Hello,

We make surveying instruments and sell them through dealers' catalogues to small survey firms and building contractors. Many of these customers now send one person where they used to send two. We need a robotic total station for them: it turns itself, follows a prism carried by the operator, and measures angles and distance. We plan on 3,000 a year.

It has to follow at 120 degrees per second about both axes, with no limit to its turning. We want 5 seconds of angle accuracy, 3,000 m of range to one prism, and a 30x telescope that focuses from 1.5 m to infinity. It must also measure straight up, for shafts and ceilings. The operator presses keys while it is aimed, so 5 N on any key of the control panel must not turn it away.

It goes on ordinary tripods with the 5/8-11 screw. The operator sets it over a ground mark by eye, from 0.5 m upward. The instrument must lift off its levelling base and return to the same point within 0.2 mm.

One person carries it by hand all day, so please stay under 6.5 kg. Our transport case takes 250 mm in width, 200 mm in depth and 400 mm in height. One battery has to last 4 hours. Some users will connect an outside battery and a serial data lead, which must not wind up as the instrument turns. It works outdoors, at IP65, from -20 to +50 °C.

Our trade is precision turning, milling and optical assembly. The volume pays for casting dies and moulds, but not for progressive stamping tools. We have nobody who can lap spindles by hand, so fits must come from the machines.

Regards,
Product manager, surveying instruments

---

## What one operator asks of the axes

Three cases size the drives and bearings.

- **Key press.** The outermost cursor key reaches 78.9 mm from the vertical axis, on a panel that leans back 20°. The torque is 5 N × 0.0789 m × cos 20° = 0.37 N m.
- **Following.** I allow 0.3 s to reach 120°/s (2.09 rad/s). About 4.2 kg turns, at an estimated radius of gyration of 70 mm: 4.2 × 0.07² × 2.09 / 0.3 = 0.14 N m. Drag brings it to about 0.17.
- **Accuracy.** Over an 85 mm bearing span, 5 seconds is 2 µm.

Four hours at about 10 W needs 40 Wh.

## Layout: five choices

| Choice | Taken | Rejected, and why |
|---|---|---|
| Telescope support | Two uprights, bearing centres 85 mm apart: 1 µm of run-out tips the axis 2.4" | One arm with a bearing pair 24 mm apart: 8.6" per µm |
| Drive | Ring motors directly on both axes | Worm gear: 10 µm of backlash at 25 mm radius is 83" |
| Vertical axis | Bought precision bearings, preloaded | Plain lapped spindle: it needs hand lapping |
| Distance and tracking optics | Through the telescope's 38 mm objective | A second lens 45 mm away looks 1.7° wide of the target at 1.5 m |
| Carrying handle | Grip across the top that slides off | A fixed 23 mm grip stands in the middle of a vertical beam |

The telescope's furthest corner sweeps a radius of 76.1 mm. The yoke's floor is 78.5 mm under the axis, so the telescope turns right over with 2.4 mm to spare.

## Two axes without gears

**Azimuth.** A hollow shaft runs in two 20 × 32 × 7 angular contact bearings, back to back. A spacer ground to the length of the sleeve's 17 mm land lets the rotor nut preload them with 100 N. Shaft, sleeve and spacer are all hardened 420 steel, so they grow together. The motor gives 0.217 N m/A, and its bridge passes 1.9 A: 0.41 N m, against the 0.37 of a key press. At 50 °C its winding has 2.5 ohm and takes 4.8 V for this, so the 6 V of an almost empty battery leave 1.2 V for diode, bridge and leads. A winding of 0.31 N m/A would have 5.1 ohm there and give way to the key, with 0.36 N m at most.

**Elevation.** The motor is on the right, the glass circle on the left. Full speed in 0.3 s takes about 0.05 N m; the bridge allows 0.15. The bearings sit in 303 steel housings. Between 20 and -20 °C, aluminium would close on a 32 mm outer ring by about 12 µm; 303 closes by about 7. A wave spring preloads the pair with 90 N while retaining compound fixes one outer ring.

Each circle has two opposed read heads, which cancel the circle's eccentricity.

## One objective for eye, laser and tracker

Focal length 240 mm over an 8 mm eyepiece gives 30x. Prisms behind the objective join laser, receiver and tracking camera to the line of sight. Each stands in an M9 × 0.5 thread for focus and is centred by shifting its holder while it runs.

The focusing lens moves 6.7 mm from infinity to 1.3 m. A thread of 2 mm lead makes that 3.4 turns of the ring. One barrel guides this lens and also carries the eye end, so both refer to one turned part.

## Standing over the mark

Three M8 × 1 footscrews stand on a 120 mm circle. The tilt sensor reads 6 minutes; at a footscrew that is 90 mm × tan 6' = 0.16 mm, or 57° of turn, which fingers can set.

The base's 80 mm spigot enters an 80.1 mm bore, so it returns within 0.1 mm even before the clamp screw pushes it to one side. A quarter turn of the lock knob turns a plate over the heads of three feet, and a 120 N wave spring draws the instrument onto its seat.

The plummet looks down through the hollow shaft by a mirror. Its f 40 objective with 4 mm of focusing travel reaches 40 × 44 / 4 = 440 mm.

## The handle's load

Lifted with a threefold jerk, each end carries 5.8 × 9.81 × 3 / 2 = 85 N. The foot bracket's upright is 1.9 mm steel, its middle 6.6 mm from the stud's axis. It is weakest at the grip, where a 6.6 mm screw hole leaves 7.4 of its 14 mm: 85 × 6.6 / (7.4 × 1.9² / 6) = 126 MPa; 304 bears about 205.

If the instrument hangs with its grip upright, the handle's catch may have to bear it before the steel hook at the other end helps. So the catch is milled from hardened 17-4 PH steel, at a higher price than a moulding. Three times the weight, with the larger battery, is 174 N: 174 × 9.6 / (14 × 1.3² / 6) = 424 MPa in the catch's neck, where that steel bears about 1,000, 303 only 240 and moulded PA6-GF30 about 110.

## Keeping rain out

The side covers close on 3 mm foam in a milled groove. Milled stops squeeze it by 1.1 mm, or 37 %; a cover 0.3 mm out of flat still leaves 27 %. Rubber lips seal both axes and the focus ring.

## Pieces and how they are made

| Pieces | Material | Process | What it asks of the shape |
|---|---|---|---|
| Yoke, telescope block, base cases, tribrach body | Aluminium A380 | Die-cast, milled | Draft; stock on milled faces, mostly 0.4 mm; elevation seats bored in line |
| Foot plate | Zinc | Die-cast | Draft; used as cast |
| Azimuth shaft, sleeve, spacer | Steel 420 | Turned, hardened, ground | Round; short ground seats |
| Trunnions, bearing housings, footscrews | Stainless 303 | Turned, bearing seats ground | Thread reliefs |
| Objective cell, focus sleeve and slide, footscrew bushes | Brass C360 | Turned | Lens seat and thread in one chucking |
| Focus barrel, lens rings, mirror holder | Aluminium 6061-T6 | Turned | Side features by jig or mill |
| Covers, doors, panel, dials | ASA | Injection moulded | Draft; mostly 2.2 mm walls |
| Tower, handle foot, knobs | PA6-GF30 | Injection moulded | Slides for side openings |
| Brackets, lock plate | Stainless 304 | Laser-cut, brackets bent once | Flat blanks, no stamping tool |
| Handle's catch | Stainless 17-4 PH | Milled, hardened | Inner corners that a cutter can reach |
| Grip | Aluminium 6063-T6 | Extruded, sawn | Constant section |
| Lips and keys; gaskets | EPDM, silicone; foam | Moulded; die-cut, the narrow one behind the bezel laser-cut | Lips part at their edge |

## Leads, boards and bought units

The outside socket is on the base, which does not turn. Its four wires and the three motor phases pass an eight-way, 2 A slip ring and rise through the shaft beside the plummet's view. A six-way capsule does the same for the telescope. Motors, bearings, encoders, lenses, display and the 7.2 V, 6 Ah battery are bought.

The drive board is in the right upright, the main board behind the panel, and two boards are in the telescope.

## Assembly and service

1. Build sleeve, bearings and shaft; close the base round the motor.
2. Screw the yoke and the mirror holder to the shaft with the same four screws; fit the azimuth read heads, the floor lid and the handle's tower while the gap is free.
3. Fill and adjust the telescope, hold it between the uprights, and enter the trunnions from outside.
4. Fit the elevation bearings, motor and circle; plug in the telescope.
5. Close the left cover first, while the drive board and the panel's place are still open for its leads, then the panel and the right cover.
6. Fit the plummet and the grip; calibrate.

Drive board and jog encoders are reached by taking off the right cover. The left cover is slower: the plummet tube is sealed into it and comes out first.

## Check against the brief

| Target | Verdict |
|---|---|
| 3,000 a year, no stamping dies, no lapping | Met |
| Under 6.5 kg | Met, 5.8 kg calculated, 5.9 with the larger battery |
| 250 × 200 × 400 mm | Met: about 227 × 172 × 360, with plummet and footscrews out |
| 120°/s, endless | Met by calculation |
| 5 N on any panel key | To be tested, also near an empty battery and on outside power, at 50 °C: 0.41 N m against 0.37 by calculation |
| 5" accuracy; 3,000 m range | To be tested |
| 30x; 1.5 m to infinity | Met, 1.3 m |
| Measuring straight up | Not shown. With the handle off the beam is free, but there is no room for an eye behind the eyepiece, which ends 5 mm above the yoke's floor. The operator has to aim by the laser's red spot; whether it is seen on a ceiling, and sends back enough light without a prism, is to be tested. If it is not seen, the telescope needs an aiming camera; if too little light comes back, it needs a more sensitive distance receiver |
| Ground mark from 0.5 m | Met |
| Return within 0.2 mm | Met, 0.1 mm |
| 5/8-11 tripod | Met |
| Leads do not wind up | Met |
| 4 hours | 43 Wh / 10 W = 4.3 h at room temperature; missed at -20 °C, where such cells give about 70 %, or 3 h. Four 21700 cells of 5 Ah must replace them: 72 Wh, 5 h there, for 0.1 kg. They are 3 mm thicker and 5 mm longer, so the bay grows by about 6 mm in depth, width and height, and the left cover with both doors, their seals, hinges and latches has to be worked out round it; to be tested in the cold |
| IP65, -20 to +50 °C | To be tested |

Weak spots:

- The azimuth bearings are only 24 mm apart, which keeps the base low. Their run-out tips the axis 8.6" per µm, and the tilt sensor has to correct it. This stays open until the 5" test; if the correction falls short, the bearings must stand further apart.
- To spare the fuses, the controller lets both bridges together draw 2 A from the battery and 1.3 A from outside power, so the two axes cannot both pull at their peak. Whether a key press still holds on outside power is open: 0.37 N m takes 1.7 A in the winding, at 50 °C 7.3 W, or 1.2 A at the 6.2 V that 6.6 V leave behind the diode. The last 0.1 A must cover bridge, leads and the elevation motor; their draw has to be worked out, and the 6.6 V limit raised if it is more. Under 6.6 V the bridges go to standby there.
- One elevation bearing is bonded in, so replacing it means breaking the bond.
- If the instrument hangs with its grip upright, the steel catch bears on the handle's plastic foot. This has to be tested: the handle must hold 174 N this way up. If the foot gives way, it needs a steel plate under the catch before release.

The larger battery is not yet in the model that follows. It holds up the release, because 4 hours fail at the cold end of your temperature range.

design.py (build123d, millimetres) builds the pieces and their assembly, and ends with product, the parts list, where each made piece names the folder of its shop programs. Its other words: bodies: what moves as one, the first standing still; joins: how the copies of a body hold; joints: a tree, each at 0 in the pose drawn; stops: copies that meet at the end of a range; loops: pins that close a linkage; couples: gears, screws, belts and cables; followers: pushed along until they touch; springs: their two ends; cables: drawn only; order: each copy with the way it comes from, and how far; show: about six seconds of the product at work; along: threaded on before the wire is fixed; pushed: stays until it is moved on; limbs: a latch, tab or flap that bends as part of its piece; yearly: how many are made in a year; spec: the ratings, loads, sizes and flows of such a product; turn: leaves its place by turning; drives: what moves each axis; tools: tool points with their payload. Part 1 of 6:

FILE: design.py
"""Robotic total station: tribrach, base, yoke and telescope, with two brushless direct drives."""
import functools
import math
from dataclasses import dataclass

from build123d import *


PITCH = {2: 0.4, 2.5: 0.45, 3: 0.5, 4: 0.7, 5: 0.8, 6: 1.0}  # ISO metric coarse
CLEARANCE = {2: 2.4, 2.5: 2.9, 3: 3.4, 4: 4.5, 6: 6.6}  # ISO 273 medium
UP, DOWN, RIGHT, LEFT, BACK, FRONT = (0, 0, 1), (0, 0, -1), (1, 0, 0), (-1, 0, 0), (0, 1, 0), (0, -1, 0)


@dataclass(frozen=True)
class Round:
    """A turned shape along z, from start upward. A step is (diameter, z where it ends), a groove (diameter, from, to), a thread (diameter, pitch, from, to)."""
    start: float
    outside: tuple
    inside: tuple = ()
    grooves: tuple = ()
    male: tuple = ()
    female: tuple = ()
    edge: float = 0.3
    nose: float = 0.0  # radius in place of the chamfer at the start
    ramps: tuple = ()  # cones on a groove's lower flank: (inner diameter, its z, outer diameter, its z)

    @property
    def end(self):
        return self.outside[-1][1]


@dataclass(frozen=True)
class Drilled:
    """A hole from a point on a face. With tap, depth is the thread's; a blind one is drilled three pitches deeper."""
    at: tuple
    way: tuple
    d: float
    depth: float
    tap: bool = False
    through: bool = False
    pitch: float = 0.0
    ream: bool = False


@dataclass(frozen=True)
class Seat:
    """A milled round face or bore: its floor's centre, the way it faces, its diameter and how far up it is clear."""
    at: tuple
    up: tuple
    d: float
    height: float
    fit: bool = False
    through: bool = False
    cored: float = 0.0  # diameter that the casting leaves open


@dataclass(frozen=True)
class Lane:
    """A milled slot or pad: the centres of its round ends on its floor, the way it faces, its width and how far up it is clear."""
    start: tuple
    end: tuple
    up: tuple
    d: float
    height: float


def polar(radius, angle, z=None):
    x, y = radius * math.cos(math.radians(angle)), radius * math.sin(math.radians(angle))
    return (x, y) if z is None else (x, y, z)


def spanner_holes(radius, z, way, d, depth):
    return [Drilled((side * radius, 0, z), way, d, depth) for side in (-1, 1)]


def tommy_hole(across, z, d):
    return Drilled((across / 2, 0, z), LEFT, d, across, through=True)


def radial(across, z, angles, d, depth, **more):
    """Holes toward the z axis, from a diameter."""
    return [Drilled(polar(across / 2, a, z), polar(-1, a, 0), d, depth, **more) for a in angles]


def slope(angle):
    return math.tan(math.radians(angle))


def sag(radius, d):
    """How far a lens's face bulges over the diameter d; a hollow face has a negative radius."""
    return radius - math.copysign(math.sqrt(radius ** 2 - d * d / 4), radius)


# ---------------------------------------------------------------- sizes: main
SEAT_Z = 44.0  # tripod face to the instrument's seat
AXIS_Z = SEAT_Z + 192.5
WALL = 2.2  # mouldings
STOCK = 0.4  # cast on where a face is milled
GASKET, GASKET_FREE = 0.5, 0.75  # foam between hard stops: squeezed, and as cut
SEAL_WASHER = (3.05, 5.7, 0.5)  # under the screws of the base and the side covers

# ---------------------------------------------------------------- sizes: tribrach
FOOTSCREW_R, FOOTSCREW_ANGLES, LEVEL_TRAVEL, FOOTSCREW_PITCH = 60, (0, 120, 240), 5, 1.0
PLATE_APOTHEM, PLATE_TIP, PLATE_BOTTOM, PLATE_FLOOR, PLATE_RIM = 43, 70, 1.2, 4.4, 10.5
TIP_Z, TIP_D = 8.0, 7.0
SPRING_Z, SPRING_T, WASHER_T, WASHER_D, SPRING_TWIST = 11.0, 0.76, 1.52, 69, 16
SPRING_PRELOAD = 0.7  # the ball tips lift the plate's corners by this: 20 N on each
NUT_Z = SPRING_Z + SPRING_T + WASHER_T
TRIPOD_BUSH = Round(0.6, ((29, 3), (24, 17)), ((15.875, 17),), ((22.4, 9.5, 11.5),), ((24, 1, 11.5, 17),), ((15.875, 25.4 / 11, 0.6, 17),))  # 5/8-11 UNC tripod thread
TRIPOD_BUSH_HOLES = spanner_holes(11.6, TRIPOD_BUSH.start, UP, 2.5, 1.5)
RING_NUT = Round(NUT_Z, ((29, 17),), ((24, 17),), female=((24, 1, NUT_Z, 17),))
RING_NUT_HOLES = [Drilled(polar(14.5, a, 15.1), polar(-1, a, 0), 2, 1) for a in range(0, 360, 60)]
FOOTSCREW = Round(TIP_Z - TIP_D / 2, ((TIP_D, 15.5), (10, 23), (15.2, 26.5), (8, 52.5)), grooves=((4.5, SPRING_Z + SPRING_PRELOAD, 15.5), (6.6, 26.5, 28.5)), male=((8, FOOTSCREW_PITCH, 28.5, 52.5),), nose=TIP_D / 2 - 0.1)
FOOTSCREW_SLEEVE = Round(23, ((17, 40.8),), ((15.25, 40.8),), edge=0.2)
FOOTSCREW_BUSH = Round(32, ((14.6, 49), (12.04, 58)), ((8, 49), (8.6, 58)), female=((8, FOOTSCREW_PITCH, 32, 49),))
# Three brass-tipped screws in each bush press the footscrew against the far flank; they end 0.3 under its skin, clear of the sleeve, and a key reaches them through the holes in the lobe.
PLAY_Z, PLAY_ANGLES, TIPPED_SCREW = 42, (-60, 0, 60), (3, 3, 1.5, 0.75)  # the last: thread, length, and the tip's diameter and length
PLAY_HOLES = radial(FOOTSCREW_BUSH.outside[0][0], PLAY_Z, PLAY_ANGLES, 3, 3.8, tap=True, through=True)
FOOT_KNOB_D, FOOT_KNOB_Z, FOOT_KNOB_TOP = 39, 15.5, 26.3
TRIBRACH_R, TRIBRACH_Z, TRIBRACH_TOP, LOBE_TIP, TRIBRACH_FLOOR, RECESS_D = 53, 36.5, 55, 72, 40, 80.1
NOTCH_ANGLE, NOTCH_W, NOTCH_Z = -70, 26, 46.5
BUBBLE_AT, BUBBLE_D, BUBBLE_Z = polar(60, 75), 14, 49
LEVEL_MOUNT = Round(45.5, ((16, TRIBRACH_TOP),), ((0, BUBBLE_Z), (BUBBLE_D + 0.05, TRIBRACH_TOP)), edge=0.2)  # three screws tilt it on an O-ring
LEVEL_FLOOR, LEVEL_SCREWS = (40.5, 44.3), [polar(4.2, a) for a in (75, 195, 315)]
LEVEL_MOUNT_HOLES = [Drilled((x, y, LEVEL_MOUNT.start), UP, 2, BUBBLE_Z - LEVEL_MOUNT.start, tap=True, through=True) for x, y in LEVEL_SCREWS]
FEET_R, FEET_ANGLES = 29, (30, 150, 270)
LOCK_PLATE_Z, LOCK_PLATE_T, LOCK_PLATE_R, LOCK_TURN = 36.05, 2.28, 40.3, 7.6
LOCK_Z, LOCK_THROW, LOCK_SWING, LOCK_LUG = 34.3, 3.8, 90, (46.3, 54)
LOCK_STOP_R, PIN_HOLE_D = 6, 1.98  # reamed under size, so that a 2 m6 pin is tight
LOCK_STOP = Drilled((-TRIBRACH_R, polar(LOCK_STOP_R, LOCK_SWING / 2)[1], LOCK_Z + polar(LOCK_STOP_R, LOCK_SWING / 2)[0]), RIGHT, PIN_HOLE_D, 3.2, ream=True)
LOCK_LIFT, LOCK_SPRING = 0.3, (41, 49)  # the feet's cones lift the plate against a wave spring of 120 N, which draws the instrument onto its seat
LOCK_HUB = Round(26, ((39, LOCK_PLATE_Z - LOCK_LIFT), (30, 38.6), (26, 43.5)), ((20, 43.5),), ((24.4, 38.6, 40.1),), ((26, 1, 40.1, 43.5),))
LOCK_HUB_HOLES = spanner_holes(14.5, LOCK_HUB.start, UP, 3, 3)
LOCK_CAM = Round(41, ((11, LOCK_LUG[0] - 0.6), (5.95, 61)), grooves=((4.3, 48.5, 50),))
LOCK_PIN_HOLE = Drilled((*polar(LOCK_THROW, -LOCK_SWING / 2), LOCK_CAM.start), UP, PIN_HOLE_D, 2.6, ream=True)
LOCK_SCREW_HOLE, LOCK_SCREW_SEAT = Drilled((0, 0, LOCK_CAM.end), DOWN, 2, 4.2, tap=True), LOCK_CAM.end + 2.5
CLAMP_ANGLE, CLAMP_Z, CLAMP_TURN = -40, 47.5, 720
CLAMP_COLLAR = Round(45, ((10, TRIBRACH_R), (15, 61)), ((6, 61),), ((8.4, 51, TRIBRACH_R),), ((10, 1, 45, 51),), ((6, 1, 45, 61),))
CLAMP_SCREW = Round(40, ((4.4, 44), (6, 62), (9, 68.5)), grooves=((4.4, 60, 62),), male=((6, 1, 44, 60),))
CLAMP_KNOB_D, CLAMP_KNOB = 15.5, (62, 73)

# ---------------------------------------------------------------- sizes: base and azimuth axis
BASE_D, BASE_SPIGOT_D, BASE_FLOOR, BASE_FLANGE, BASE_JOINT, BASE_DECK, BASE_SHOULDER = 101, 80, 47, 56, 69, 85, 88
BASE_SCREWS = [polar(44.5, a) for a in (20, 110, 200, 245)]
PORT_Z, PORT_PAD, PORT_NOSE, PORT_SCREW_Y, PORT_SCREW_Z = 57.5, 50.5, 59, 16, 61
SOCKET_THREAD, SOCKET_FLAT, SOCKET_BACK, SOCKET_CUPS = (9, 0.5), 8.5, 54.3, 3  # a ring nut holds the socket, and a flat keeps it from turning
SOCKET_NUT, PORT_LEAD_D, PORT_GROMMET = (12, 2), 2.7, (46.3, 49.3)
LOCKING_FOOT = Round(33.4, ((7.5, SEAT_Z), (4, 50)), grooves=((4.6, LOCK_PLATE_Z, 39.2), (2.9, SEAT_Z, 45.3)), male=((4, 0.7, 45.3, 50),), ramps=((5.5, LOCK_PLATE_Z, 7.5, 35.55),))
LOCKING_FOOT_HOLE = tommy_hole(7.5, 41.6, 2)
AZ_MOTOR = dict(od=60, stack=10, length=18, gap_d=44, gap=0.6, bore=34, rim=1.6, slots=24, poles=28)
AZ_STACK_TOP, SLEEVE_SCREWS, SLEEVE_BOSS_Z = 73.5, [polar(27.5, a) for a in (45, 135, 225, 315)], 78.3
AZ_CIRCLE_Z, AZ_CIRCLE_D, DECK_Z, DECK_TOP = 99, 68, 118, 122
BEARING_BORE, BEARING_D, BEARING_W = 20, 32, 7  # angular contact 71804, on both axes
# The azimuth pair stands back to back. The spacer is ground to the length of the sleeve's land, so the tight rotor nut gives the pair its own 100 N of preload.
AZ_BEARINGS_Z = (81, 105)
AZ_LAND = (AZ_BEARINGS_Z[0] + BEARING_W, AZ_BEARINGS_Z[1])
AZ_TOP = AZ_BEARINGS_Z[1] + BEARING_W
AZ_SLEEVE = Round(AZ_BEARINGS_Z[0], ((39.98, BASE_DECK), (63, 89), (46, AZ_CIRCLE_Z), (41.96, 102), (40, AZ_TOP)), ((BEARING_D - 0.01, AZ_LAND[0]), (29, AZ_LAND[1]), (BEARING_D - 0.01, AZ_TOP)))
AZ_SHAFT = Round(57, ((15.96, 65), (18, 81.5), (BEARING_BORE, AZ_TOP), (23, 113), (48, DECK_Z), (23.98, 123.5)), ((12, 123.5),), ((16.4, 79.5, 81.5),), ((18, 1, 65, 79.5),))
AZ_SPACER = Round(AZ_LAND[0], ((23.4, AZ_LAND[1]),), ((BEARING_BORE + 0.05, AZ_LAND[1]),), edge=0.2)
ROTOR_NUT = Round(62.5, ((33.97, AZ_STACK_TOP + 2), (37, 77), (23, AZ_BEARINGS_Z[0])), ((18, AZ_BEARINGS_Z[0]),), female=((18, 1, 62.5, AZ_BEARINGS_Z[0]),))
ROTOR_NUT_HOLES = spanner_holes(13, ROTOR_NUT.start, UP, 3, 3)
FLANGE_SCREW_R, AZ_SLIP = 19, (48, 61)
SLIP_PEG_ANGLE, SLIP_PEG_R, SLIP_PEG_D, SLIP_TAB_Z = 210, 21, 3, 50  # the slip ring hangs on the shaft; a peg in a rubber bush keeps its case from turning
RIM_R = (32.6, 35.1)  # the base's rim, in the yoke's mouth
AZ_LIP = [(RIM_R[1], 0), (36.6, 0), (39.5, 1.1), (39.2, 1.9), (36.2, 0.85), (RIM_R[1], 0.85)]
PLUMMET_ANGLE, PLUMMET_Z, PLUMMET_D = 212, 130, 18
PLUMMET_WAY = polar(1, PLUMMET_ANGLE, 0)
FLANGE_SCREWS = [polar(FLANGE_SCREW_R, PLUMMET_ANGLE + a) for a in (45, 135, 225, 315)]
PRISM_HOLDER = Round(DECK_TOP, ((47.5, DECK_TOP + 2), (29, 143)), ((24.02, 123.7), (17, 137)))
HOLDER_PIN, HOLDER_WINDOW_Z, HOLDER_WINDOW_D = polar(FLANGE_SCREW_R, PLUMMET_ANGLE + 90), 131, 12
MIRROR_D, MIRROR_T, STEM_SCREW_R, STEM_PIN_R, PIN_SLIP_D = 6, 1, 7.3, 9.8, 2.02  # the last: a 2 m6 pin slips in
MIRROR_STEM = Round(PLUMMET_Z - 1.4, ((MIRROR_D - 0.02, PRISM_HOLDER.end), (25, PRISM_HOLDER.end + 3)), edge=0.2)
# Plummet, 3 x: objective f 40 and eye lens f 13. The ring draws the mark out 4 mm without turning it, from infinity to 0.45 m; the eyepiece goes out 2 mm, 12 dioptres.
# The mirror is not set: its stem's flange and a pin place it within 0.1 mm and 0.3 degrees. Four screws centre the mark; they show between ring and eyepiece when it is focused at a tripod's height.
PLUMMET_FOCUS, PLUMMET_DIOPTRE, PLUMMET_LEAD = 4, 2, 1
PLUMMET_TUBE = Round(8, ((10, 14.5), (11.6, 48), (17.8, 100)), ((6.5, 64), (8.1, 69), (9.8, 69.6), (10, 95.5), (12.3, 100)), ((8.8, 12.5, 14.5), (15.4, 96.9, 99)), ((10, 0.75, 8, 12.5),))
PLUMMET_FOCUS_TUBE = Round(71, ((9.97, 96), (12, 104.3), (17.9, 118.6)), ((6.5, 105.6), (9.4, 109.4), (10.6, 113.2), (12, 118.6)), ((8.35, 72.5, 73.8), (10.6, 102.8, 104.3)),
                           ((12, PLUMMET_LEAD, 96, 102.8),), ((12, 0.75, 114.4, 118.6),))
PLUMMET_NUT = Round(96, ((22.5, 104),), ((17.85, PLUMMET_TUBE.end), (12, 104)), female=((12, PLUMMET_LEAD, PLUMMET_TUBE.end, 104),))
PLUMMET_MARK_CELL = Round(105.6, ((8, 109),), ((5, 106), (6.1, 109)), edge=0.1)
PLUMMET_EYE_CELL = Round(109.6, ((10.5, 114.4), (12, 119), (17.9, 120.4)), ((6.6, 116.4), (8.1, 120.4)), ((8.95, 110.1, 111.4), (10.8, 118, 119)), ((12, 0.75, 114.4, 118),), edge=0.2)
GIB_S, GIB_FLAT_R, NUT_SCREW_S, MARK_SCREW_S = 92.5, 4.3, 97.95, 107.6  # the gib screw bears on a flat: it keys the focus tube, takes up its play and ends its travel
GIB_FLAT = (GIB_S - TIPPED_SCREW[2] / 2 - PLUMMET_FOCUS, GIB_S + TIPPED_SCREW[2] / 2)
PLUMMET_RING, PLUMMET_EYEPIECE = (96, 108), (108.3, 122.4)

# ---------------------------------------------------------------- sizes: yoke
GAP_HALF, YOKE_BOTTOM, YOKE_FLOOR, YOKE_TOP, YOKE_WALL, YOKE_INNER = 33.5, 89.5, 158, 280, 3.5, 37.7
YOKE_SEAM, YOKE_SEAM_LEAN = 64, 1.6  # the covers' joint at the top, and its lean
# The covers' foam lies in a groove that is milled behind a lip of the rim. Milled stops squeeze it by 1.1, 37 %; a cover that is 0.3 out of flat leaves 27 %.
SEAM_LIP, SEAM_GROOVE, SEAM_DEEP, SEAM_CORNER, SEAM_FOAM = 1, 3.175, 1.4, 2.4, 3
SERIAL_AT, SERIAL_SIZE, SERIAL_DEEP = (-52.4, 170.4), (21.6, 8.8), 0.4  # recess for the serial plate
YOKE_MOUTH_D, LID_D = 72, 55
FLOOR_LID = Round(154, ((51.9, 156.3), (LID_D - 0.15, YOKE_FLOOR)), ((47, 156), (0, YOKE_FLOOR)))
COVER_SCREWS = [(side * y, z) for y, z in ((20, 272.5), (29.5, 196.5), (30.5, 98)) for side in (-1, 1)]
HEAD_HALF, HEAD_SCREW_Y, HEAD_PIN_Y, AZ_HEAD_X, AZ_HEAD_Z = 11.5, 3.3, 8.6, 44, 117.5  # each read head lies on a pad that is milled with the bearing seats, on two pins
HOUSING_X, HOUSING_D, BEARING_X = 38.5, 43, 38
HOUSING_SCREWS = [polar(25, a) for a in (45, 135, 225, 315)]
EL_HEAD_R, EL_HEAD_X, EL_HEAD_SEAT, EL_CIRCLE_X, EL_CIRCLE_D = 33.5, 44, 46.9, 47, 56
PLUG_X, PLUG_SPACING, PLUG_SLOT, STUD_SLOT, SLOT_W = 44, 44, 0.7, 1.2, 1.2
PLUG_SCREW = Round(-4, ((4, 0), (5.8, 1.3)), grooves=((2.9, -1.3, 0),), male=((4, 0.7, -4, -1.3),))
DRIVE_BOARD_X, DRIVE_BOARD_Z, DRIVE_BOARD_SIZE, DRIVE_BOARD_HOLES = 47, 164, (50, 80), [(y, z) for y in (-20.5, 20.5) for z in (-12, 35)]
DRIVE_PLUGS = {"elevation motor": (-19.5, 24), "tilt": (-20.5, 11), "elevation head 1": (-20.5, -2), "main": (-19.5, -23), "azimuth head 1": (-18, -35.5), "telescope": (20.5, 24.5), "battery": (19.5, 12), "elevation head 2": (20.5, -2),
               "azimuth motor": (19.5, -22.5), "azimuth head 2": (18, -35.5), "jog 1": (-6, -35.5), "jog 2": (6, -35.5), "trigger": (-9, 35.5), "power": (12.5, 26), "base": (5, 34.5)}
TILT_X, TILT_Z, PIN_D, PIN_DEEP = 42, 176, 3, 4.5
TILT_SCREWS, TILT_PINS = ([(side * 17, TILT_Z + way * side * 9) for side in (-1, 1)] for way in (-1, 1))  # on four milled pads; the pins leave 2 minutes of the sensor's 6
STUD_X, TOWER_SCREWS = 55, [(-52, -9), (-52, 9)]
COLLAR = (-42, 48, 93, 143)  # the panel's seat on the yoke, x and z
LEDGE = (-59.5, 37, 141, 160.5)  # the shoulder over it


def half_depth(z):
    """Half the depth of the yoke and its covers at height z."""
    return 42 - 12.5 * ((z - 95) / 185) ** 2


def half_width(z):
    """Half the width over the side covers at height z."""
    return 100.6 - 9.6 * ((z - 95) / 185) ** 2


def seam_x(z):
    return YOKE_SEAM + (YOKE_TOP - z) * slope(YOKE_SEAM_LEAN)


# ---------------------------------------------------------------- sizes: elevation axis, along x from the middle plane
BLOCK_SEAT_X, TRUNNION_SCREWS = 30.3, [polar(14.6, a) for a in (45, 135, 225, 315)]
EL_MOTOR = dict(od=40, stack=8, length=15.2, gap_d=25.5, gap=0.4, bore=17, rim=1.5, slots=12, poles=14)
# The pair stands back to back. On the circle's side the outer ring is pressed home; on the motor's side a wave spring pushes it outward with 90 N while its retaining compound cures, so neither has play.
EL_STACK_X, EL_SPRING_H, SEAL_GAP = 54, 2, 2
MOTOR_BEARING_X = BEARING_X + EL_SPRING_H
MOTOR_TRUNNION = Round(27.5, ((17.98, BLOCK_SEAT_X), (36, 33.5), (23, MOTOR_BEARING_X), (BEARING_BORE, 46.6), (14, 63)), ((9, 63),), ((12.4, 46.6, 48.6),), ((14, 1, 48.6, 63),))
ROTOR_CARRIER = Round(MOTOR_BEARING_X + BEARING_W, ((23, 47.4), (31, 48.6), (23, EL_STACK_X - 2), (16.97, 65.2)), ((14, 65.2),),
                      female=((14, 1, MOTOR_BEARING_X + BEARING_W, 65.2),), edge=0.2)  # its collar keeps the open bearing's grease out of the motor
CARRIER_SLOT = 1
HUB_END = 49.4
CIRCLE_TRUNNION = Round(27.5, ((17.98, BLOCK_SEAT_X), (36, 33.5), (23, BEARING_X), (BEARING_BORE, 44.6), (17, HUB_END)), ((9, HUB_END),), ((15.8, 44.6, 45.9),), ((17, 0.75, 45.9, HUB_END),))
CIRCLE_HUB = Round(45, ((23, 45.8), (34, EL_CIRCLE_X), (27.96, HUB_END)), ((17, HUB_END),), female=((17, 0.75, 45, HUB_END),), edge=0.2)
CIRCLE_HUB_HOLES = spanner_holes(11.2, HUB_END, DOWN, 2, 2)
CIRCLE_HOUSING = Round(BLOCK_SEAT_X + SEAL_GAP, ((HOUSING_D - 0.02, HOUSING_X), (57, 41.5), (38, 45)), ((37, 37), (29, BEARING_X), (BEARING_D - 0.01, 45)))
MOTOR_HOUSING = Round(BLOCK_SEAT_X + SEAL_GAP, ((HOUSING_D - 0.02, HOUSING_X), (57, 41.5), (44.5, 72)), ((37, 37), (25.5, BEARING_X), (BEARING_D + 0.02, 48), (37.6, EL_STACK_X), (40.05, 72)))
MOTOR_CAP = Round(67.5, ((40, MOTOR_HOUSING.end), (44.5, 74)), ((12.6, 74),))
CAP_SCREW_X, CAP_SCREW_ANGLES, SLIP_SCREWS, LEAD_R, LEAD_SLIT = 69.6, (60, 180, 300), [polar(9, a) for a in (0, 120, 240)], 15.5, 2.4
MOTOR_CAP_HOLES = [Drilled((LEAD_R, 0, MOTOR_CAP.end), DOWN, 4, MOTOR_CAP.end - MOTOR_CAP.start, through=True),
                   *(Drilled((x, y, MOTOR_CAP.end), DOWN, 2, MOTOR_CAP.end - MOTOR_CAP.start, tap=True, through=True) for x, y in SLIP_SCREWS), *radial(40, CAP_SCREW_X, CAP_SCREW_ANGLES, 2, 4, tap=True)]
TRUNNION_LIP = [(18.5, 0), (19.75, 0), (21.45, -1.7), (20.85, -2.3), (19.4, -0.85), (18.5, -0.85)]

# ---------------------------------------------------------------- sizes: side covers
COVER_ROWS = (85, 135, 185, 235, 285)
DIAL_D, DIALS = 37, ((99.6, 173), (101.4, 116.5))  # the pad's x and the dial's z
TRIGGER_Y, TRIGGER_Z, TRIGGER_SIZE, TRIGGER_X = -26, 144.5, (10.5, 18.5), 92.5
POWER_Y, POWER_SIZE, POWER_TOP = 14, (9, 12), 100.6
KEY_SKIRT, KEY_MEMBRANE, KEY_PLUNGER = 0.8, 0.9, 1.3  # 3.5 N works a key, which is 0.09 N m in azimuth
KEY_DISH = (2.2, 0.5)  # round the trigger key: width and depth
DIAL_SCREW = Drilled((DIAL_D / 2, 0, 6.3), LEFT, 2.5, 17, tap=True, through=True)
DOOR_T, DOOR_GAP = 2.0, 0.3
BADGE_D, BADGE_Z, BADGE_DEEP = 27, 258, 0.3
BATTERY_DOOR = [(-60, 191.3), (60, 191.3), (60, 266), (16.4, 266), (16.4, 275), (-16.4, 275), (-16.4, 266), (-60, 266)]
PORT_DOOR = [(-60, 93.4), (60, 93.4), (60, 190.7), (-60, 190.7)]
HINGES = {"battery": (-81, 38, 229), "port": (-83.5, 42.2, 147)}
HINGE_HALF, KNUCKLE_HALF, DOOR_SWING = 11.8, 7.8, 209
LATCH_Z, LATCH_H, LATCH_CATCH, LATCH_LIFT = {"battery": 226.5, "port": 157.3}, 18.5, 1, 9
SEAL_DEEP, SEAL_SQUEEZE, BAY_SEAL, USB_SEAL = DOOR_T + 1.4, 0.6, (0.5, 1.6), (1.5, 2.7)  # the last two: from and to, outside the opening
BATTERY_X, BATTERY_Z, BATTERY_SIZE = 52.2, 228.6, (38, 40, 70)  # four 18650 cells
CONTACT_WINDOW, CONTACT_PITCH = (13, 18, 196.5, 208.5), 3.5
USB_Z, USB_X = 150, 88
ANTENNA_AT, ANTENNA_LUG = (-71.5, 38.5, 262), 6
PANEL_SEAL_T = 0.5  # under each jog encoder


def door_edge(z):
    """How far from the middle the doors begin at height z."""
    return 82 + (266 - z) * slope(1.6)


# ---------------------------------------------------------------- sizes: handle
GRIP_Z, GRIP_D, GRIP_END = 341.5, 23, 54.5
TOWER_BOTTOM, TOWER_SEAM_LEAN = 280.4, 3.6
TOWER_PROFILE = [(-28.5, TOWER_BOTTOM, 2.9), (28.5, TOWER_BOTTOM, 2.9), (22.3, 311, 250), (9.9, 355, 11.5), (-9.9, 355, 11.5), (-22.3, 311, 250)]
CAP_ROWS = ((274, 90.2, 29.8), (291, 88.8, 26.3), (308, 86.3, 22.6), (325, 82.8, 18.4), (342, 78.2, 13.5))  # z, x, half depth
CAP_CROWN = ((345, 77.1, 12.6), (348, 74.6, 11.6), (350.6, 72.3, 10), (352.6, 70.3, 7.9), (354, 68.6, 5.5), (354.8, 67.2, 3))
CAP_SCREWS_Z = (293, 325)
TOWER_BRACKET_X, FOOT_BRACKET_X, BRACKET_T = 42, 60.6, 1.9
BRACKET_SCREWS_Y, BRACKET_SCREWS_Z = 11, 309
HANDLE_TRAVEL, FORK_LENGTH = 70, 11.5
BUTTON_X, BUTTON_Z, BUTTON_SIZE, BUTTON_TRAVEL = -44.5, 343.8, (13.5, 4.5), 1.7
HOOK_X, HOOK_SEAT_Y, SLIDE_SEAT_Y, SLIDE_SPRING_Y, SLIDE_SPRING_Z = 39.9, 12.4, 19.4, 3, 311
SLIDE_Z, SLIDE_H, SLIDE_HALF, SLIDE_TRAVEL = 308, 11, 7, 7
THUMB_GROOVES_Y = (-5, -2.6, -0.2)
GRIP_PIN = Round(-15, ((7.9, -1.2), (12, 0), (6, 10)), grooves=((5.4, -8.9, -6), (4.4, 0, 2)), male=((6, 1, 2, 10),), edge=0.5, nose=3)
GRIP_PIN_HOLE = tommy_hole(7.9, -10.8, 1.5)
FOOT_SOLE_Z = 283
STUD = Round(-5.5, ((4, 0), (9, 7.8)), grooves=((5, 2.5, 5), (2.9, -1.3, 0)), male=((4, 0.7, -5.5, -1.3),))
BEACON_LEAD, BEACON_HOLE_D = (-58.2, 12.5), 6  # passes the plug, and is closed by a split grommet
BEACON = (-40, 298, 334, 33)  # the hood's inner end in x, bottom, top and back

# ---------------------------------------------------------------- sizes: control panel, in its own plane
PANEL_TILT = 20
PANEL = Location((0, -92.3, 76.2), (90 - PANEL_TILT, 0, 0))
PANEL_X, PANEL_Y, KEYPAD_X, KEYPAD_TOP, KEYPAD_RISE = (-68.2, 89.2), (-5.8, 87.5), 38.3, 93.3, 1.5
BEZEL_DEPTH, PANEL_DEPTH = 9, 19
PANEL_SCREWS = [(-63.2, 0), (34.3, 0), (84, 0), (-63.2, 82), (34.3, 82), (84, 88.2)]
CASE_SCREWS = [(x, y) for x in (-35, 41) for y in (33, 70)]
SCREEN_AT, SCREEN_SIZE, DISPLAY_SIZE = (-12.3, 40.8), (95, 56.5), (104, 67)  # 4.3 inch
# Two steel straps behind the screen take every touch, and keep its tape squeezed by a third.
DISPLAY_T, STRAP_X, STRAP_SIZE, STRAP_T, STRAP_PITCH = 3.9, 37.8, (8, 82), 1.52, 74.4
STRAP_Z, STRAPS = -WALL - GASKET - DISPLAY_T, [(SCREEN_AT[0] + side * STRAP_X, SCREEN_AT[1]) for side in (-1, 1)]
STRAP_SCREWS = [(x, y + way * STRAP_PITCH / 2) for x, y in STRAPS for way in (-1, 1)]
KEY_D, KEY_PITCH, KEY_FIRST = 6.2, (11.4, 8.8), (52.6, 81.4)
ROUND_KEYS = [(KEY_FIRST[0] + c * KEY_PITCH[0], KEY_FIRST[1] - r * KEY_PITCH[1]) for r in range(7) for c in range(3 if r < 6 else 1)]
LAMP_AT, ENTER_AT, ENTER_W, CURSOR_AT, CURSOR_REACH = (KEY_FIRST[0], 19.2), (53, 9), 9.2, (69.6, 21.2), 6.6
CURSOR_KEYS = [(CURSOR_AT[0] + polar(CURSOR_REACH, a)[0], CURSOR_AT[1] + polar(CURSOR_REACH, a)[1]) for a in (0, 90, 180, 270)]
CURSOR_DISH, CURSOR_CROSS = (6, 0.6), (22.4, 4.2, 0.3)  # the square amid the cursor keys and the cross between them; the last of each is its depth
KEY_BOARD_AT, KEY_BOARD_SIZE, KEY_BOARD_R, KEY_BOARD_Z = (64, 45), (36, 84), 5.5, -5.35
KEY_BOARD_SCREWS = [(58.3, 77), (69.7, 77), (58.3, 42), (69.7, 42), (64, 8)]
MAIN_BOARD_AT, MAIN_BOARD_SIZE, MAIN_BOARD_Z = (-17, 42), (76, 68), -13.6
MAIN_BOARD_HOLES = [(x, y) for x in (-33.5, 33.5) for y in (-29.5, 29.5)]
MAIN_PLUGS = {"drive": (34.4, 18), "usb": (34.4, 5.5), "beacon": (34.4, -5), "keys": (32.8, -17.5), "screen": (-6, -28.8)}
KEY_LIGHTS = [(58.3, 68.2), (69.7, 68.2), (58.3, 50.6), (69.7, 50.6), (58.3, 33), CURSOR_AT]
BOARD_INSERT, KEY_POST_D = (3, 3), 5.4  # diameter and length of an M2 insert
KEY_PLUG = (-12, -12)
SCOPE_PLUGS = {"yoke": (15.4, 1), "shutter": (7.2, 1), "link": (-1.5, 1), "guide": (-14, 1), "laser": (0, -1), "lamp": (11, -1), "receiver": (0, -1), "camera": (11, -1), "attenuator": (15.4, 1)}  # x, and the front or rear edge
PANEL_WAY, HARNESS_Z = (29.5, 59), 131
BOARD_T, BOARD_R = 1.6, 2

# ---------------------------------------------------------------- sizes: telescope, about the crossing of the axes
BLOCK_HALF, BLOCK_WALL, BULKHEAD_Y, BULKHEAD_STOCK = (30.9, 44, 28), 3.4, (-17.5, -12.9), 0.7
# The objective's focus lies 28.9 of air behind the axis. Laser, receiver and camera each stand at that focus by way of the prisms, so the measuring beam leaves parallel;
# the tracker's lamp stands 13.5 short of it and lights a cone of 1.5 degrees. Each is set while it runs, through holes in the board over it: it is focused by its thread,
# and centred on the cross-hair by a fixture's micrometers, which push on the edges of its holder. Two pins give each plate its place again.
CUBE, PORTS_Y, SENDING_PRISM, RECEIVING_PRISM = 22, (0, 13.5), 8, 13
# The cube is bonded to a carrier of ferritic steel, which grows nearly as glass does; four leaves take up the block's 0.015 mm at -20 C with 64 N.
CARRIER_T, CARRIER_D, CARRIER_PAD, CARRIER_LEAF, CARRIER_EAR, CARRIER_SCREW_X, CARRIER_WINDOW = 1.9, 42, (22.4, 28), 1.9, 7, 17.8, 14
# Laser and lamp shine into a black housing; only what the small mirror takes leaves it, through a stop in its floor.
SENDER_Z, SENDER_FLOOR, SENDER_HALF, SENDER_STOP = 12, 1.2, 6.7, 2.6
WEDGE_AT, WEDGE_D = (5, 0, 25.2), 17.2  # the grey wedge before the receiver
PLATE_PINS, ACCESS_D = [(side * 15, sum(BULKHEAD_Y) / 2) for side in (-1, 1)], (5.5, 3.6)  # the last: holes in the boards over a barrel and over a screw
MODULE_PLATE, MODULE_T, MODULE_HOLDER, MODULE_SCREW_X, MODULE_SHIFT, STANDOFF = (52, 44), 3.04, (24, 12.5), 8.5, 0.4, 15
MODULE_THREAD, MODULE_START, SHUTTER_SCREWS = (9, 0.5), 29, [(15, -3.5), (15, 3.5)]
MODULES = {"Laser module": (36.2, 42), "Tracker lamp": (31.6, 42), "Distance receiver": (40.8, 44.5), "Tracker camera": (31.9, 42)}  # from the line of sight to its chip and to its back
SCOPE_BOARD_Z = BLOCK_HALF[2] + MODULE_T + STANDOFF
SCOPE_COVER_SCREWS = [(x, y) for x in (-26, 26) for y in (-39.3, 39.3)]
SCOPE_BOARD_SIZE, SCOPE_BOARD_Y, SCOPE_BOARD_HOLES = (52, 54), 4, [(x, y) for x in (-22.6, 22.6) for y in (-18, 18)]
SCOPE_BOARD_ACCESS = [(side * MODULE_SCREW_X, y - SCOPE_BOARD_Y, ACCESS_D[abs(side)]) for y in PORTS_Y for side in (-1, 0, 1)]
SCOPE_TOP, SIGHT_SIZE, SIGHT_SCREWS = 61, (6, 40, 5.6), [(6, -8), (6, 8)]
# Objective (f 82.7), cube, focusing doublet (f -28.4) and erector are computed together: f 240, 30 x with the eyepiece f 8, and a spot of 2 seconds from F to C.
#   objective doublet: R 127, 8.5 N-FK51A, R -48, 2.5 N-KZFS5, R -241; 0.5 of air; objective lens: R 76.5, 5.5 N-FK51A, R -163
#   focusing doublet: R -22.4, 2.5 N-SF6, R -9.4, 1.0 N-LAK9, R 61
# Each lens is given by the vertex and radius of its two outer faces, outward from the axes' crossing.
OBJECTIVE_D, OBJECTIVE_CLEAR, OBJECTIVE_DOUBLET, OBJECTIVE_LENS = 40, 38, (55, 241, 66, 127), (49, 163, 54.5, 76.5)
FOCUS_LENS_D, FOCUS_LENS = 12, (20.7, -22.4, 24.2, -61)
RIM_D = OBJECTIVE_CLEAR + 0.6  # where seat, spacer and ring touch the glass
OBJECTIVE_SEAT, OBJECTIVE_FRONT = OBJECTIVE_LENS[0] + sag(OBJECTIVE_LENS[1], RIM_D), OBJECTIVE_DOUBLET[2] - sag(OBJECTIVE_DOUBLET[3], RIM_D)
SPACER_ENDS = (OBJECTIVE_LENS[2] - sag(OBJECTIVE_LENS[3], RIM_D), OBJECTIVE_DOUBLET[0] + sag(OBJECTIVE_DOUBLET[1], RIM_D))
OBJECTIVE_CELL = Round(36, ((43.96, BLOCK_HALF[1] - 0.3), (50, 72)), ((41, 47.5), (OBJECTIVE_CLEAR, OBJECTIVE_SEAT), (OBJECTIVE_D + 0.05, 62), (43, 72)), female=((43, 0.75, OBJECTIVE_FRONT, 72),))
OBJECTIVE_SPACER = Round(SPACER_ENDS[0], ((OBJECTIVE_D, SPACER_ENDS[1]),), ((OBJECTIVE_CLEAR, SPACER_ENDS[1]),))
OBJECTIVE_RING = Round(OBJECTIVE_FRONT, ((43, 69),), ((OBJECTIVE_CLEAR, 69),), male=((43, 0.75, OBJECTIVE_FRONT, 69),))
OBJECTIVE_SLOT = 0.8
# The focusing doublet stands 17.6 behind the axis for infinity and 24.3 for 1.3 m. The stops lie 1.9 and 1.4 beyond; an objective that is 1 % out takes 0.9 of that.
FOCUS_LEAD, FOCUS_TRAVEL = 2, 5  # the travel is to either side
FOCUS_RING_D, FOCUS_RING_Y, END_PLATE_D, END_PLATE_Y = 61.5, (44.8, 55.5), 54.4, (54, 56.5)
# One barrel, on a spigot in the block's bulkhead, guides the focusing lens and carries the end plate with erector and cross-hair on a pilot.
BARREL_D, SPIGOT_D, GUIDE_D, COLLAR_Y, PILOT_D, PILOT_Y = 34, 19, 15, (46, 48.5), 39, 52
FOCUS_BARREL = Round(13.5, ((SPIGOT_D - 0.02, -BULKHEAD_Y[0]), (BARREL_D, COLLAR_Y[0]), (40, COLLAR_Y[1]), (BARREL_D - 0.02, END_PLATE_Y[0])), ((GUIDE_D, END_PLATE_Y[0]),))
BARREL_SCREWS, BARREL_SCREW_SEAT = [polar(12.3, a) for a in (45, 135, 240, 315)], 38.3  # it fits one way only
END_PLATE_SCREWS = [(1, -13), (1, 13)]
ERECTOR_SIDE = 9.6
# The sleeve turns between the barrel's collar and the end plate, and drives the nut. The nut's pin reaches the slide through a slot, whose ends are the stops.
FOCUS_PIN, FOCUS_PIN_Y, FOCUS_PIN_R = (4, 16), 30, 4.7
FOCUS_SLEEVE = Round(19.5, ((47.95, 45.7), (52, PILOT_Y), (47.95, 53)), ((44, COLLAR_Y[1] + 0.05), (BARREL_D + 0.4, PILOT_Y - 0.05), (42, 53)), female=((44, FOCUS_LEAD, 19.5, 41),))
FOCUS_NUT = Round(26, ((44, 34),), ((BARREL_D + 0.3, 34),), male=((44, FOCUS_LEAD, 26, 34),))
FOCUS_SLIDE = Round(19.3, ((GUIDE_D - 0.03, 37.3),), ((FOCUS_LENS_D + 0.03, FOCUS_LENS[2] - sag(FOCUS_LENS[3], FOCUS_LENS_D)), (9, 37.3)))
PLUNGER, PLUNGER_IN, PLUNGER_Y = (4, 9, 2.5, 0.8), 0.4, 28.3  # it presses the slide against one side of its bore with 6 N: thread, length, ball, stroke
FOCUS_LIP = [(24, 0), (25, 0), (26.6, -1.75), (26.05, -2.3), (24.75, -0.85), (24, -0.85)]
EYEPIECE_X = -ERECTOR_SIDE
EYEPIECE_MOUNT = Round(54, ((21.9, END_PLATE_Y[1]), (28.6, 60.5), (21.4, 66.5)), ((9, END_PLATE_Y[1]), (14, 60.2), (18, 63.5), (19, 66.5)), female=((18, 0.5, 61.1, 63.5),))
RETICLE_CELL = Round(END_PLATE_Y[1], ((13.2, 60),), ((8, 57.5), (10.05, 60)), edge=0.2)  # four screws set the cross-hair
RETICLE_SCREWS = radial(28.6, 58.5, (0, 90, 180, 270), 2.5, 7.4, tap=True, through=True)
EYEPIECE = Round(61, ((18, 63.9), (18.9, 72)), ((10.05, 71), (7.6, 72)), ((17.1, 63, 63.9), (17.4, 64.5, 65.8)), ((18, 0.5, 61, 63),), edge=0.2)
EYE_RING_D, EYE_RING_Y = 24.4, (61, 73.5)
DIOPTRE_TURN = 200  # to either side: 0.28 mm, 4 dioptres
GUIDE_LIGHT_AT = (-17.5, 22.3)


# ---------------------------------------------------------------- sketches and small features
def level(z):
    return Plane.XY.offset(z)


def across(x):
    """The plane at x, with y and z as its axes."""
    return Plane.YZ.offset(x)


def facing(y):
    """The plane at y, with x and z as its axes; its normal points to the front."""
    return Plane.XZ.offset(-y)


def turning(points):
    return 1 if sum(p[0] * q[1] - q[0] * p[1] for p, q in zip(points, [*points[1:], points[0]])) > 0 else -1


def outline(points, plane=Plane.XY):
    """A sketch through the corners (u, v) or (u, v, radius)."""
    points, runs = list(points)[::turning(points)], []
    for before, here, after in zip(points[-1:] + points[:-1], points, points[1:] + points[:1]):
        p, radius = Vector(*here[:2]), here[2] if len(here) > 2 else 0
        a, b = (Vector(*before[:2]) - p).normalized(), (Vector(*after[:2]) - p).normalized()
        half = math.radians(a.get_angle(b)) / 2
        reach = radius / math.tan(half)
        runs.append((p + a * reach, p + (a + b).normalized() * (radius / math.sin(half) - radius), p + b * reach) if radius else (p,))
    edges = []
    for run, following in zip(runs, runs[1:] + runs[:1]):
        edges += [Edge.make_three_point_arc(*run)] if len(run) > 1 else []
        edges += [Edge.make_line(run[-1], following[0])] if (run[-1] - following[0]).length > 1e-6 else []
    return plane * Face(Wire(edges))


def inset(points, by):
    """The same corners with every side moved inward."""
    way, moved = turning(points), []
    for before, here, after in zip([points[-1], *points[:-1]], points, [*points[1:], points[0]]):
        p = Vector(*here[:2])
        a, b = (p - Vector(*before[:2])).normalized(), (Vector(*after[:2]) - p).normalized()
        q = p + Vector(-a.Y - b.Y, a.X + b.X) * (way * by / (1 + a.dot(b)))
        convex = 1 if a.cross(b).Z * way > 0 else -1
        moved.append((q.X, q.Y, max(here[2] - convex * by, 0.3)) if len(here) > 2 and here[2] else (q.X, q.Y))
    return moved


def oblong(u0, u1, v0, v1, radius=0):
    return [(u0, v0, radius), (u1, v0, radius), (u1, v1, radius), (u0, v1, radius)]


def centred(at, size, radius=0):
    return oblong(at[0] - size[0] / 2, at[0] + size[0] / 2, at[1] - size[1] / 2, at[1] + size[1] / 2, radius)


def turned_by(points, angle, at=(0, 0)):
    c, s = polar(1, angle)
    return [(at[0] + p[0] * c - p[1] * s, at[1] + p[0] * s + p[1] * c, *p[2:]) for p in points]


def drafted(points, plane, depth, draft):
    """An extrusion from the plane that narrows by the draft angle; a negative depth goes against the normal."""
    return Solid.make_loft([outline(points, plane).outer_wire(), outline(inset(points, abs(depth) * slope(draft)), plane.offset(depth)).outer_wire()], ruled=True)


def peg(at, way, d, length, draft=0.0):
    """A round boss or pin from a point, which narrows by the draft angle."""
    plane = Plane(at, z_dir=way)
    return Solid.make_cone(d / 2, d / 2 - length * slope(draft), length, plane) if draft else Solid.make_cylinder(d / 2, length, plane)


def block(x0, x1, y0, y1, z0, z1):
    return Solid.make_box(abs(x1 - x0), abs(y1 - y0), abs(z1 - z0), Plane((min(x0, x1), min(y0, y1), min(z0, z1))))


def profile(points):
    """Half a section through the z axis, from (radius, z) corners."""
    return outline(points, Plane.XZ)


def stepped(start, steps, edge, way):
    """Corners along one side of a turned shape, with its outer corners chamfered; way is 1 outside and -1 in a bore."""
    corners, z = [], start
    for k, (d, end) in enumerate(steps):
        for at, neighbour, along in ((z, k - 1, 1), (end, k + 1, -1)):
            rise = (d - steps[neighbour][0]) / 2 * way if 0 <= neighbour < len(steps) else edge * 2
            pair = [(d / 2 - way * edge, at), (d / 2, at + along * edge)] if d and rise >= edge + 0.05 and (way > 0 or not 0 <= neighbour < len(steps) or steps[neighbour][0]) else [(d / 2, at)]
            corners += pair[::along]
        z = end
    return corners


def bore_steps(shape):
    steps = list(shape.inside) or [(0, shape.end)]
    return steps + [(0, shape.end)] * (steps[-1][1] < shape.end)


def section(shape):
    """Half the section of a turned shape."""
    outer = stepped(shape.start, shape.outside, shape.edge, 1)
    if shape.nose:
        outer[:2] = [(shape.outside[0][0] / 2, shape.start, shape.nose)]
    face = profile(outer + stepped(shape.start, bore_steps(shape), shape.edge, -1)[::-1])
    for d, z0, z1 in shape.grooves:
        face = face.cut(profile(oblong(d / 2, 60, z0, z1))).faces()[0]
    for inner, top, outer, foot in shape.ramps:
        face = face.cut(profile([(inner / 2, top), (outer / 2, foot), (outer / 2, top)])).faces()[0]
    return face


def drilling(hole):
    """What drill and tap take out."""
    pitch = (hole.pitch or PITCH[hole.d]) if hole.tap else 0
    core, deep = (hole.d - pitch) / 2, hole.depth + 3 * pitch
    tip = [(0, hole.depth)] if hole.through else [(core, hole.depth), (core, deep)] * hole.tap + [(0, deep + 0.6 * core)]
    return Solid.revolve(profile([(0, -1), (hole.d / 2, -1), (hole.d / 2, hole.depth), *tip]), 360, Axis.Z).moved(Plane(hole.at, z_dir=hole.way).location)


def milling(seat):
    if isinstance(seat, Lane):
        run = Vector(seat.end) - Vector(seat.start)
        floor = outline(centred((run.length / 2, 0), (run.length + seat.d, seat.d), seat.d / 2), Plane(seat.start, run, seat.up))
        return Solid.extrude(floor, Vector(seat.up) * seat.height)
    return peg(seat.at, seat.up, seat.d, seat.height)

def machined(blank, seats=(), holes=()):
    with BuildPart() as piece:
        add(blank)
        for seat in seats:
            add(milling(seat), mode=Mode.SUBTRACT)
        if holes:
            add([drilling(hole) for hole in holes], mode=Mode.SUBTRACT)
    return piece.part


def turned(shape, holes=()):
    with BuildPart() as piece:
        revolve(section(shape), Axis.Z)
        if holes:
            add([drilling(hole) for hole in holes], mode=Mode.SUBTRACT)
    return piece.part


def ring(inner, outer, z0, z1):
    with BuildPart() as piece:
        revolve(profile(oblong(inner / 2, outer / 2, z0, z1)), Axis.Z)
    return piece.part


def flutes(d, z0, z1, count, width, depth, draft=1.0):
    """Round flutes in a rim of diameter d at z0; they follow its draft toward z1."""
    lean = abs(z1 - z0) * slope(draft)
    starts = [Vector(*polar((d + width) / 2 - depth, 360 * (k + 0.5) / count, z0)) for k in range(count)]
    ends = [Vector(*polar((d + width) / 2 - depth - lean, 360 * (k + 0.5) / count, z1)) for k in range(count)]
    return [peg(a, b - a, width, (b - a).length + 1, -1.2) for a, b in zip(starts, ends)]


def beyond(plane):
    """All that lies on the side to which the plane's normal points."""
    return Solid.make_box(900, 900, 400, Plane(plane.from_local_coords((-450, -450, 0)), plane.x_dir, plane.z_dir))


def leaning(x, z, lean, side=1):
    """A joint plane through (x, z) that leans inward going up, with y and about z as its axes on the right side."""
    return Plane((side * x, 0, z), (0, side, 0), (side, 0, slope(lean)))


def one(piece):
    """The largest solid: slivers that a cut leaves beside it are scrap."""
    return max(piece.solids(), key=lambda solid: solid.volume)


# ---------------------------------------------------------------- tribrach
def triangle(apothem, tip, radius):
    half = (2 * apothem - tip) * slope(30)
    return [corner for a in FOOTSCREW_ANGLES for corner in turned_by([(tip, -half, radius), (tip, half, radius)], a)]


FOOTSCREWS = [polar(FOOTSCREW_R, a) for a in FOOTSCREW_ANGLES]


def make_foot_plate():
    shape, height = triangle(PLATE_APOTHEM, PLATE_TIP, 5), PLATE_RIM - PLATE_BOTTOM
    with BuildPart() as plate:
        add(drafted(shape, level(PLATE_BOTTOM), height, 1.5))
        chamfer(plate.faces().sort_by(Axis.Z)[-1].edges(), 0.6)
        add(drafted(inset(shape, 3.2), level(PLATE_RIM + 0.1), PLATE_FLOOR - PLATE_RIM - 0.1, 4), mode=Mode.SUBTRACT)
        add(peg((0, 0, PLATE_FLOOR - 1), UP, 35, SPRING_Z - PLATE_FLOOR + 1, 4))
        for angle, (x, y) in zip(FOOTSCREW_ANGLES, FOOTSCREWS):
            add(peg((x, y, PLATE_FLOOR - 1), UP, 16, PLATE_RIM - PLATE_FLOOR + 0.8, 4))
            add(drafted(turned_by(oblong(15, FOOTSCREW_R - 6, -1.8, 1.8), angle), level(PLATE_FLOOR - 1), 6, 4))
            add(drafted(turned_by([(49, -20), (PLATE_TIP - 0.8, -8.7, 4), (PLATE_TIP - 0.8, 8.7, 4), (49, 20)], angle), level(PLATE_BOTTOM), -PLATE_BOTTOM, 8))  # pad
            apex = TIP_Z - TIP_D / 2 * math.sqrt(2)
            add(Solid.revolve(profile([(0, apex + 1), (1, apex + 1), (4.4, apex + 4.4), (4.8, 12), (0, 12)]), 360, Axis.Z).moved(Location((x, y))), mode=Mode.SUBTRACT)  # seat of the ball tip
        add([peg((0, 0, TRIPOD_BUSH.outside[0][1]), DOWN, 29.4, 3, -5), peg((0, 0, 2), UP, 24.1, 10, -3)], mode=Mode.SUBTRACT)
    return plate.part


def spring_plate():
    with BuildSketch() as plate:
        add(outline(triangle(PLATE_APOTHEM - 1, PLATE_TIP - 2, 4)))
        Circle(12.1, mode=Mode.SUBTRACT)
        for angle in FOOTSCREW_ANGLES:  # open slots for the footscrews' necks
            add(SlotArc(Edge.make_circle(FOOTSCREW_R, start_angle=angle, end_angle=angle + 22), 5, mode=Mode.PRIVATE), mode=Mode.SUBTRACT)
    return plate.sketch


def make_spring_plate():
    with BuildPart() as plate:
        extrude(spring_plate(), SPRING_T, dir=UP)
    return plate.part


def make_spring_washer():
    return ring(24.2, WASHER_D, 0, WASHER_T)


def make_tripod_bush():
    return turned(TRIPOD_BUSH, TRIPOD_BUSH_HOLES)


def make_ring_nut():
    return turned(RING_NUT, RING_NUT_HOLES)


def make_footscrew():
    return turned(FOOTSCREW)


def make_footscrew_sleeve():
    return turned(FOOTSCREW_SLEEVE)


def make_footscrew_bush():
    return turned(FOOTSCREW_BUSH, PLAY_HOLES)


def make_level_mount():
    return turned(LEVEL_MOUNT, LEVEL_MOUNT_HOLES)


def make_footscrew_knob():
    r, z0, z1 = FOOT_KNOB_D / 2, FOOT_KNOB_Z, FOOT_KNOB_TOP
    with BuildPart() as knob:
        revolve(profile([(4.98, z0), (7.3, z0), (7.4, 20.8), (10.7, 20.8), (10.9, z1 - 2.4, 0.6), (r - 2.8, z1 - 2.6, 0.8), (r - 2.6, z0), (r, z0), (r - 0.2, z1 - 0.3, 1.2), (10.2, z1), (9.6, z1 + 0.6), (8.68, z1 + 0.6), (8.62, 23), (4.98, 23)]), Axis.Z)
        add(flutes(FOOT_KNOB_D, z0 + 1, z1, 36, 1.8, 0.7), mode=Mode.SUBTRACT)
    return knob.part


def make_footscrew_cap():
    top = FOOTSCREW_BUSH.end
    with BuildPart() as cap:
        revolve(profile([(6.1, TRIBRACH_TOP), (7.3, TRIBRACH_TOP), (7.2, top + 1.5, 1.4), (0, top + 1.7), (0, top + 0.2), (6.1, top + 0.2)]), Axis.Z)
    return cap.part


def notch(width, z0, z1, r0, r1, draft):
    return drafted(turned_by(oblong(r0, r1, -width / 2, width / 2, 1.5), NOTCH_ANGLE), level(z0), z1 - z0, draft)


def sector(inner, outer, start, end):
    """Corners of a piece of a ring, with round ends."""
    count = max(round((end - start) / 12), 1)
    angles = [start + (end - start) * k / count for k in range(count + 1)]
    corner = lambda r, a: (*polar(r, a), 1.5 if a in (angles[0], angles[-1]) else r * 0.5)
    return [corner(outer, a) for a in angles] + [corner(inner, a) for a in angles[::-1]]


@functools.cache
def tribrach_casting():
    height = TRIBRACH_TOP - TRIBRACH_Z
    with BuildPart() as body:
        revolve(profile([(0, TRIBRACH_Z), (TRIBRACH_R, TRIBRACH_Z), (TRIBRACH_R - 0.4, TRIBRACH_TOP, 1.2), (0, TRIBRACH_TOP)]), Axis.Z)
        for angle in FOOTSCREW_ANGLES:
            flank = [(LOBE_TIP, 6.5, 3), (LOBE_TIP - 7, 12.6, 6), (51.5, 18.6, 18), (41, 31)]
            lobe = turned_by([*((x, -y, *r) for x, y, *r in flank[::-1]), *flank], angle)
            loft([outline(inset(lobe, by), level(z)) for by, z in ((0, TRIBRACH_Z), (0.4, TRIBRACH_TOP - 0.7), (1.1, TRIBRACH_TOP))], ruled=True)
        add(peg((*BUBBLE_AT, TRIBRACH_Z), UP, 21, height, 1.2))
        add(peg((0, 0, SEAT_Z + 0.4), UP, RECESS_D - 1.4, 12, -1.5), mode=Mode.SUBTRACT)
        add(peg((0, 0, TRIBRACH_FLOOR), DOWN, 2 * LOCK_LUG[0], 4, -3), mode=Mode.SUBTRACT)
        add(peg((0, 0, TRIBRACH_FLOOR + 0.5), DOWN, 40, TRIBRACH_FLOOR + 0.5 - LOCK_HUB.outside[1][1], 5))
        for start, end, top in ((-30, 168, 51.5), (192, 268, 51.5), (-86, -53, 43)):  # cored from below
            add(drafted(sector(43.6, 49.6, start, end), level(TRIBRACH_Z - 0.1), top - TRIBRACH_Z, 2.5), mode=Mode.SUBTRACT)
        for inner, start, end in ((42.4, 162, 198), (42.9, -50, -24)):  # behind the lock cam and the clamp
            add(drafted(sector(inner, LOCK_LUG[0] - 0.1, start, end), level(TRIBRACH_FLOOR - 0.1), 11.2, 2.5), mode=Mode.SUBTRACT)
        for angle in FOOTSCREW_ANGLES:
            for way in (-1, 1):
                add(drafted(turned_by([(46.5, way * 5, 1), (55.5, way * 10.4, 1.5), (55, way * 14.6, 1.5), (44, way * 18, 1)], angle), level(TRIBRACH_Z - 0.1), 14.4, 2.5), mode=Mode.SUBTRACT)
        add(notch(NOTCH_W, NOTCH_Z, 57, 36, 60, -3), mode=Mode.SUBTRACT)
        add(drafted(sector(35, 41.2, NOTCH_ANGLE - 30, NOTCH_ANGLE + 30), level(SEAT_Z - 0.4), 12, -1.5), mode=Mode.SUBTRACT)  # room for the root of the key
        add(drafted(oblong(-LOCK_LUG[1] + 1.5, -LOCK_LUG[0] - 0.3, -6.5, 6.5, 1), level(TRIBRACH_Z), -7.5, 1.5))  # lug of the lock cam
        for x, y in FOOTSCREWS:
            add([peg((x, y, TRIBRACH_Z - 0.1), UP, 18.2, FOOTSCREW_BUSH.outside[0][1] - TRIBRACH_Z + 0.1, 1.8), peg((x, y, 48), UP, 10.8, 8, -3)], mode=Mode.SUBTRACT)
        add([peg((*BUBBLE_AT, LEVEL_FLOOR[1]), UP, LEVEL_MOUNT.outside[0][0] + 0.4, 12, -1.5), peg((*BUBBLE_AT, TRIBRACH_Z - 0.1), UP, 14.5, LEVEL_FLOOR[0] - TRIBRACH_Z + 0.1, 3)], mode=Mode.SUBTRACT)
        add([peg((*polar(FEET_R, a), TRIBRACH_FLOOR - 1), UP, 8, 7, -3) for a in FEET_ANGLES] + [peg((0, 0, 38), UP, 23.6, 8, -3)], mode=Mode.SUBTRACT)
    return body.part


TRIBRACH_SEATS = [Seat((0, 0, SEAT_Z), UP, RECESS_D, 12, fit=True, cored=RECESS_D - 1.4), *(Seat((x, y, 48.5), UP, 12, 7, fit=True, through=True, cored=10.8) for x, y in FOOTSCREWS)]
TRIBRACH_HOLES = [
    Drilled((0, 0, SEAT_Z), DOWN, 26, 5.5, tap=True, through=True, pitch=1),
    Drilled((-LOCK_LUG[1] + 0.9, 0, LOCK_Z), RIGHT, 6, 7.4, through=True, ream=True), LOCK_STOP,
    Drilled(polar(TRIBRACH_R, CLAMP_ANGLE, CLAMP_Z), polar(-1, CLAMP_ANGLE, 0), 10, 13.2, tap=True, through=True, pitch=1),
    *(Drilled((*turned_by([polar(13.2, turn)], a, centre)[0], PLAY_Z), polar(-1, a + turn, 0), 2, 4.6, through=True) for a, centre in zip(FOOTSCREW_ANGLES, FOOTSCREWS) for turn in PLAY_ANGLES),
    *(Drilled((BUBBLE_AT[0] + x, BUBBLE_AT[1] + y, LEVEL_FLOOR[1]), DOWN, CLEARANCE[2], LEVEL_FLOOR[1] - LEVEL_FLOOR[0], through=True) for x, y in LEVEL_SCREWS),
]


def make_tribrach_body():
    return machined(tribrach_casting(), TRIBRACH_SEATS, TRIBRACH_HOLES)


def lock_plate():
    pin = polar(LOCK_THROW, 45)[0]
    with BuildSketch() as plate:
        Circle(LOCK_PLATE_R)
        Circle(15.1, mode=Mode.SUBTRACT)
        for angle in FEET_ANGLES:  # keyholes
            add(SlotArc(Edge.make_circle(FEET_R, start_angle=angle, end_angle=angle + LOCK_TURN), 4.9, mode=Mode.PRIVATE), mode=Mode.SUBTRACT)
            with Locations(polar(FEET_R, angle + LOCK_TURN)):
                Circle(4.4, mode=Mode.SUBTRACT)
        with Locations((-LOCK_PLATE_R, -pin)):  # fork for the cam's pin
            Rectangle(19, 3.2, mode=Mode.SUBTRACT)
    return plate.sketch


def make_lock_plate():
    with BuildPart() as plate:
        extrude(lock_plate(), LOCK_PLATE_T, dir=UP)
    return plate.part
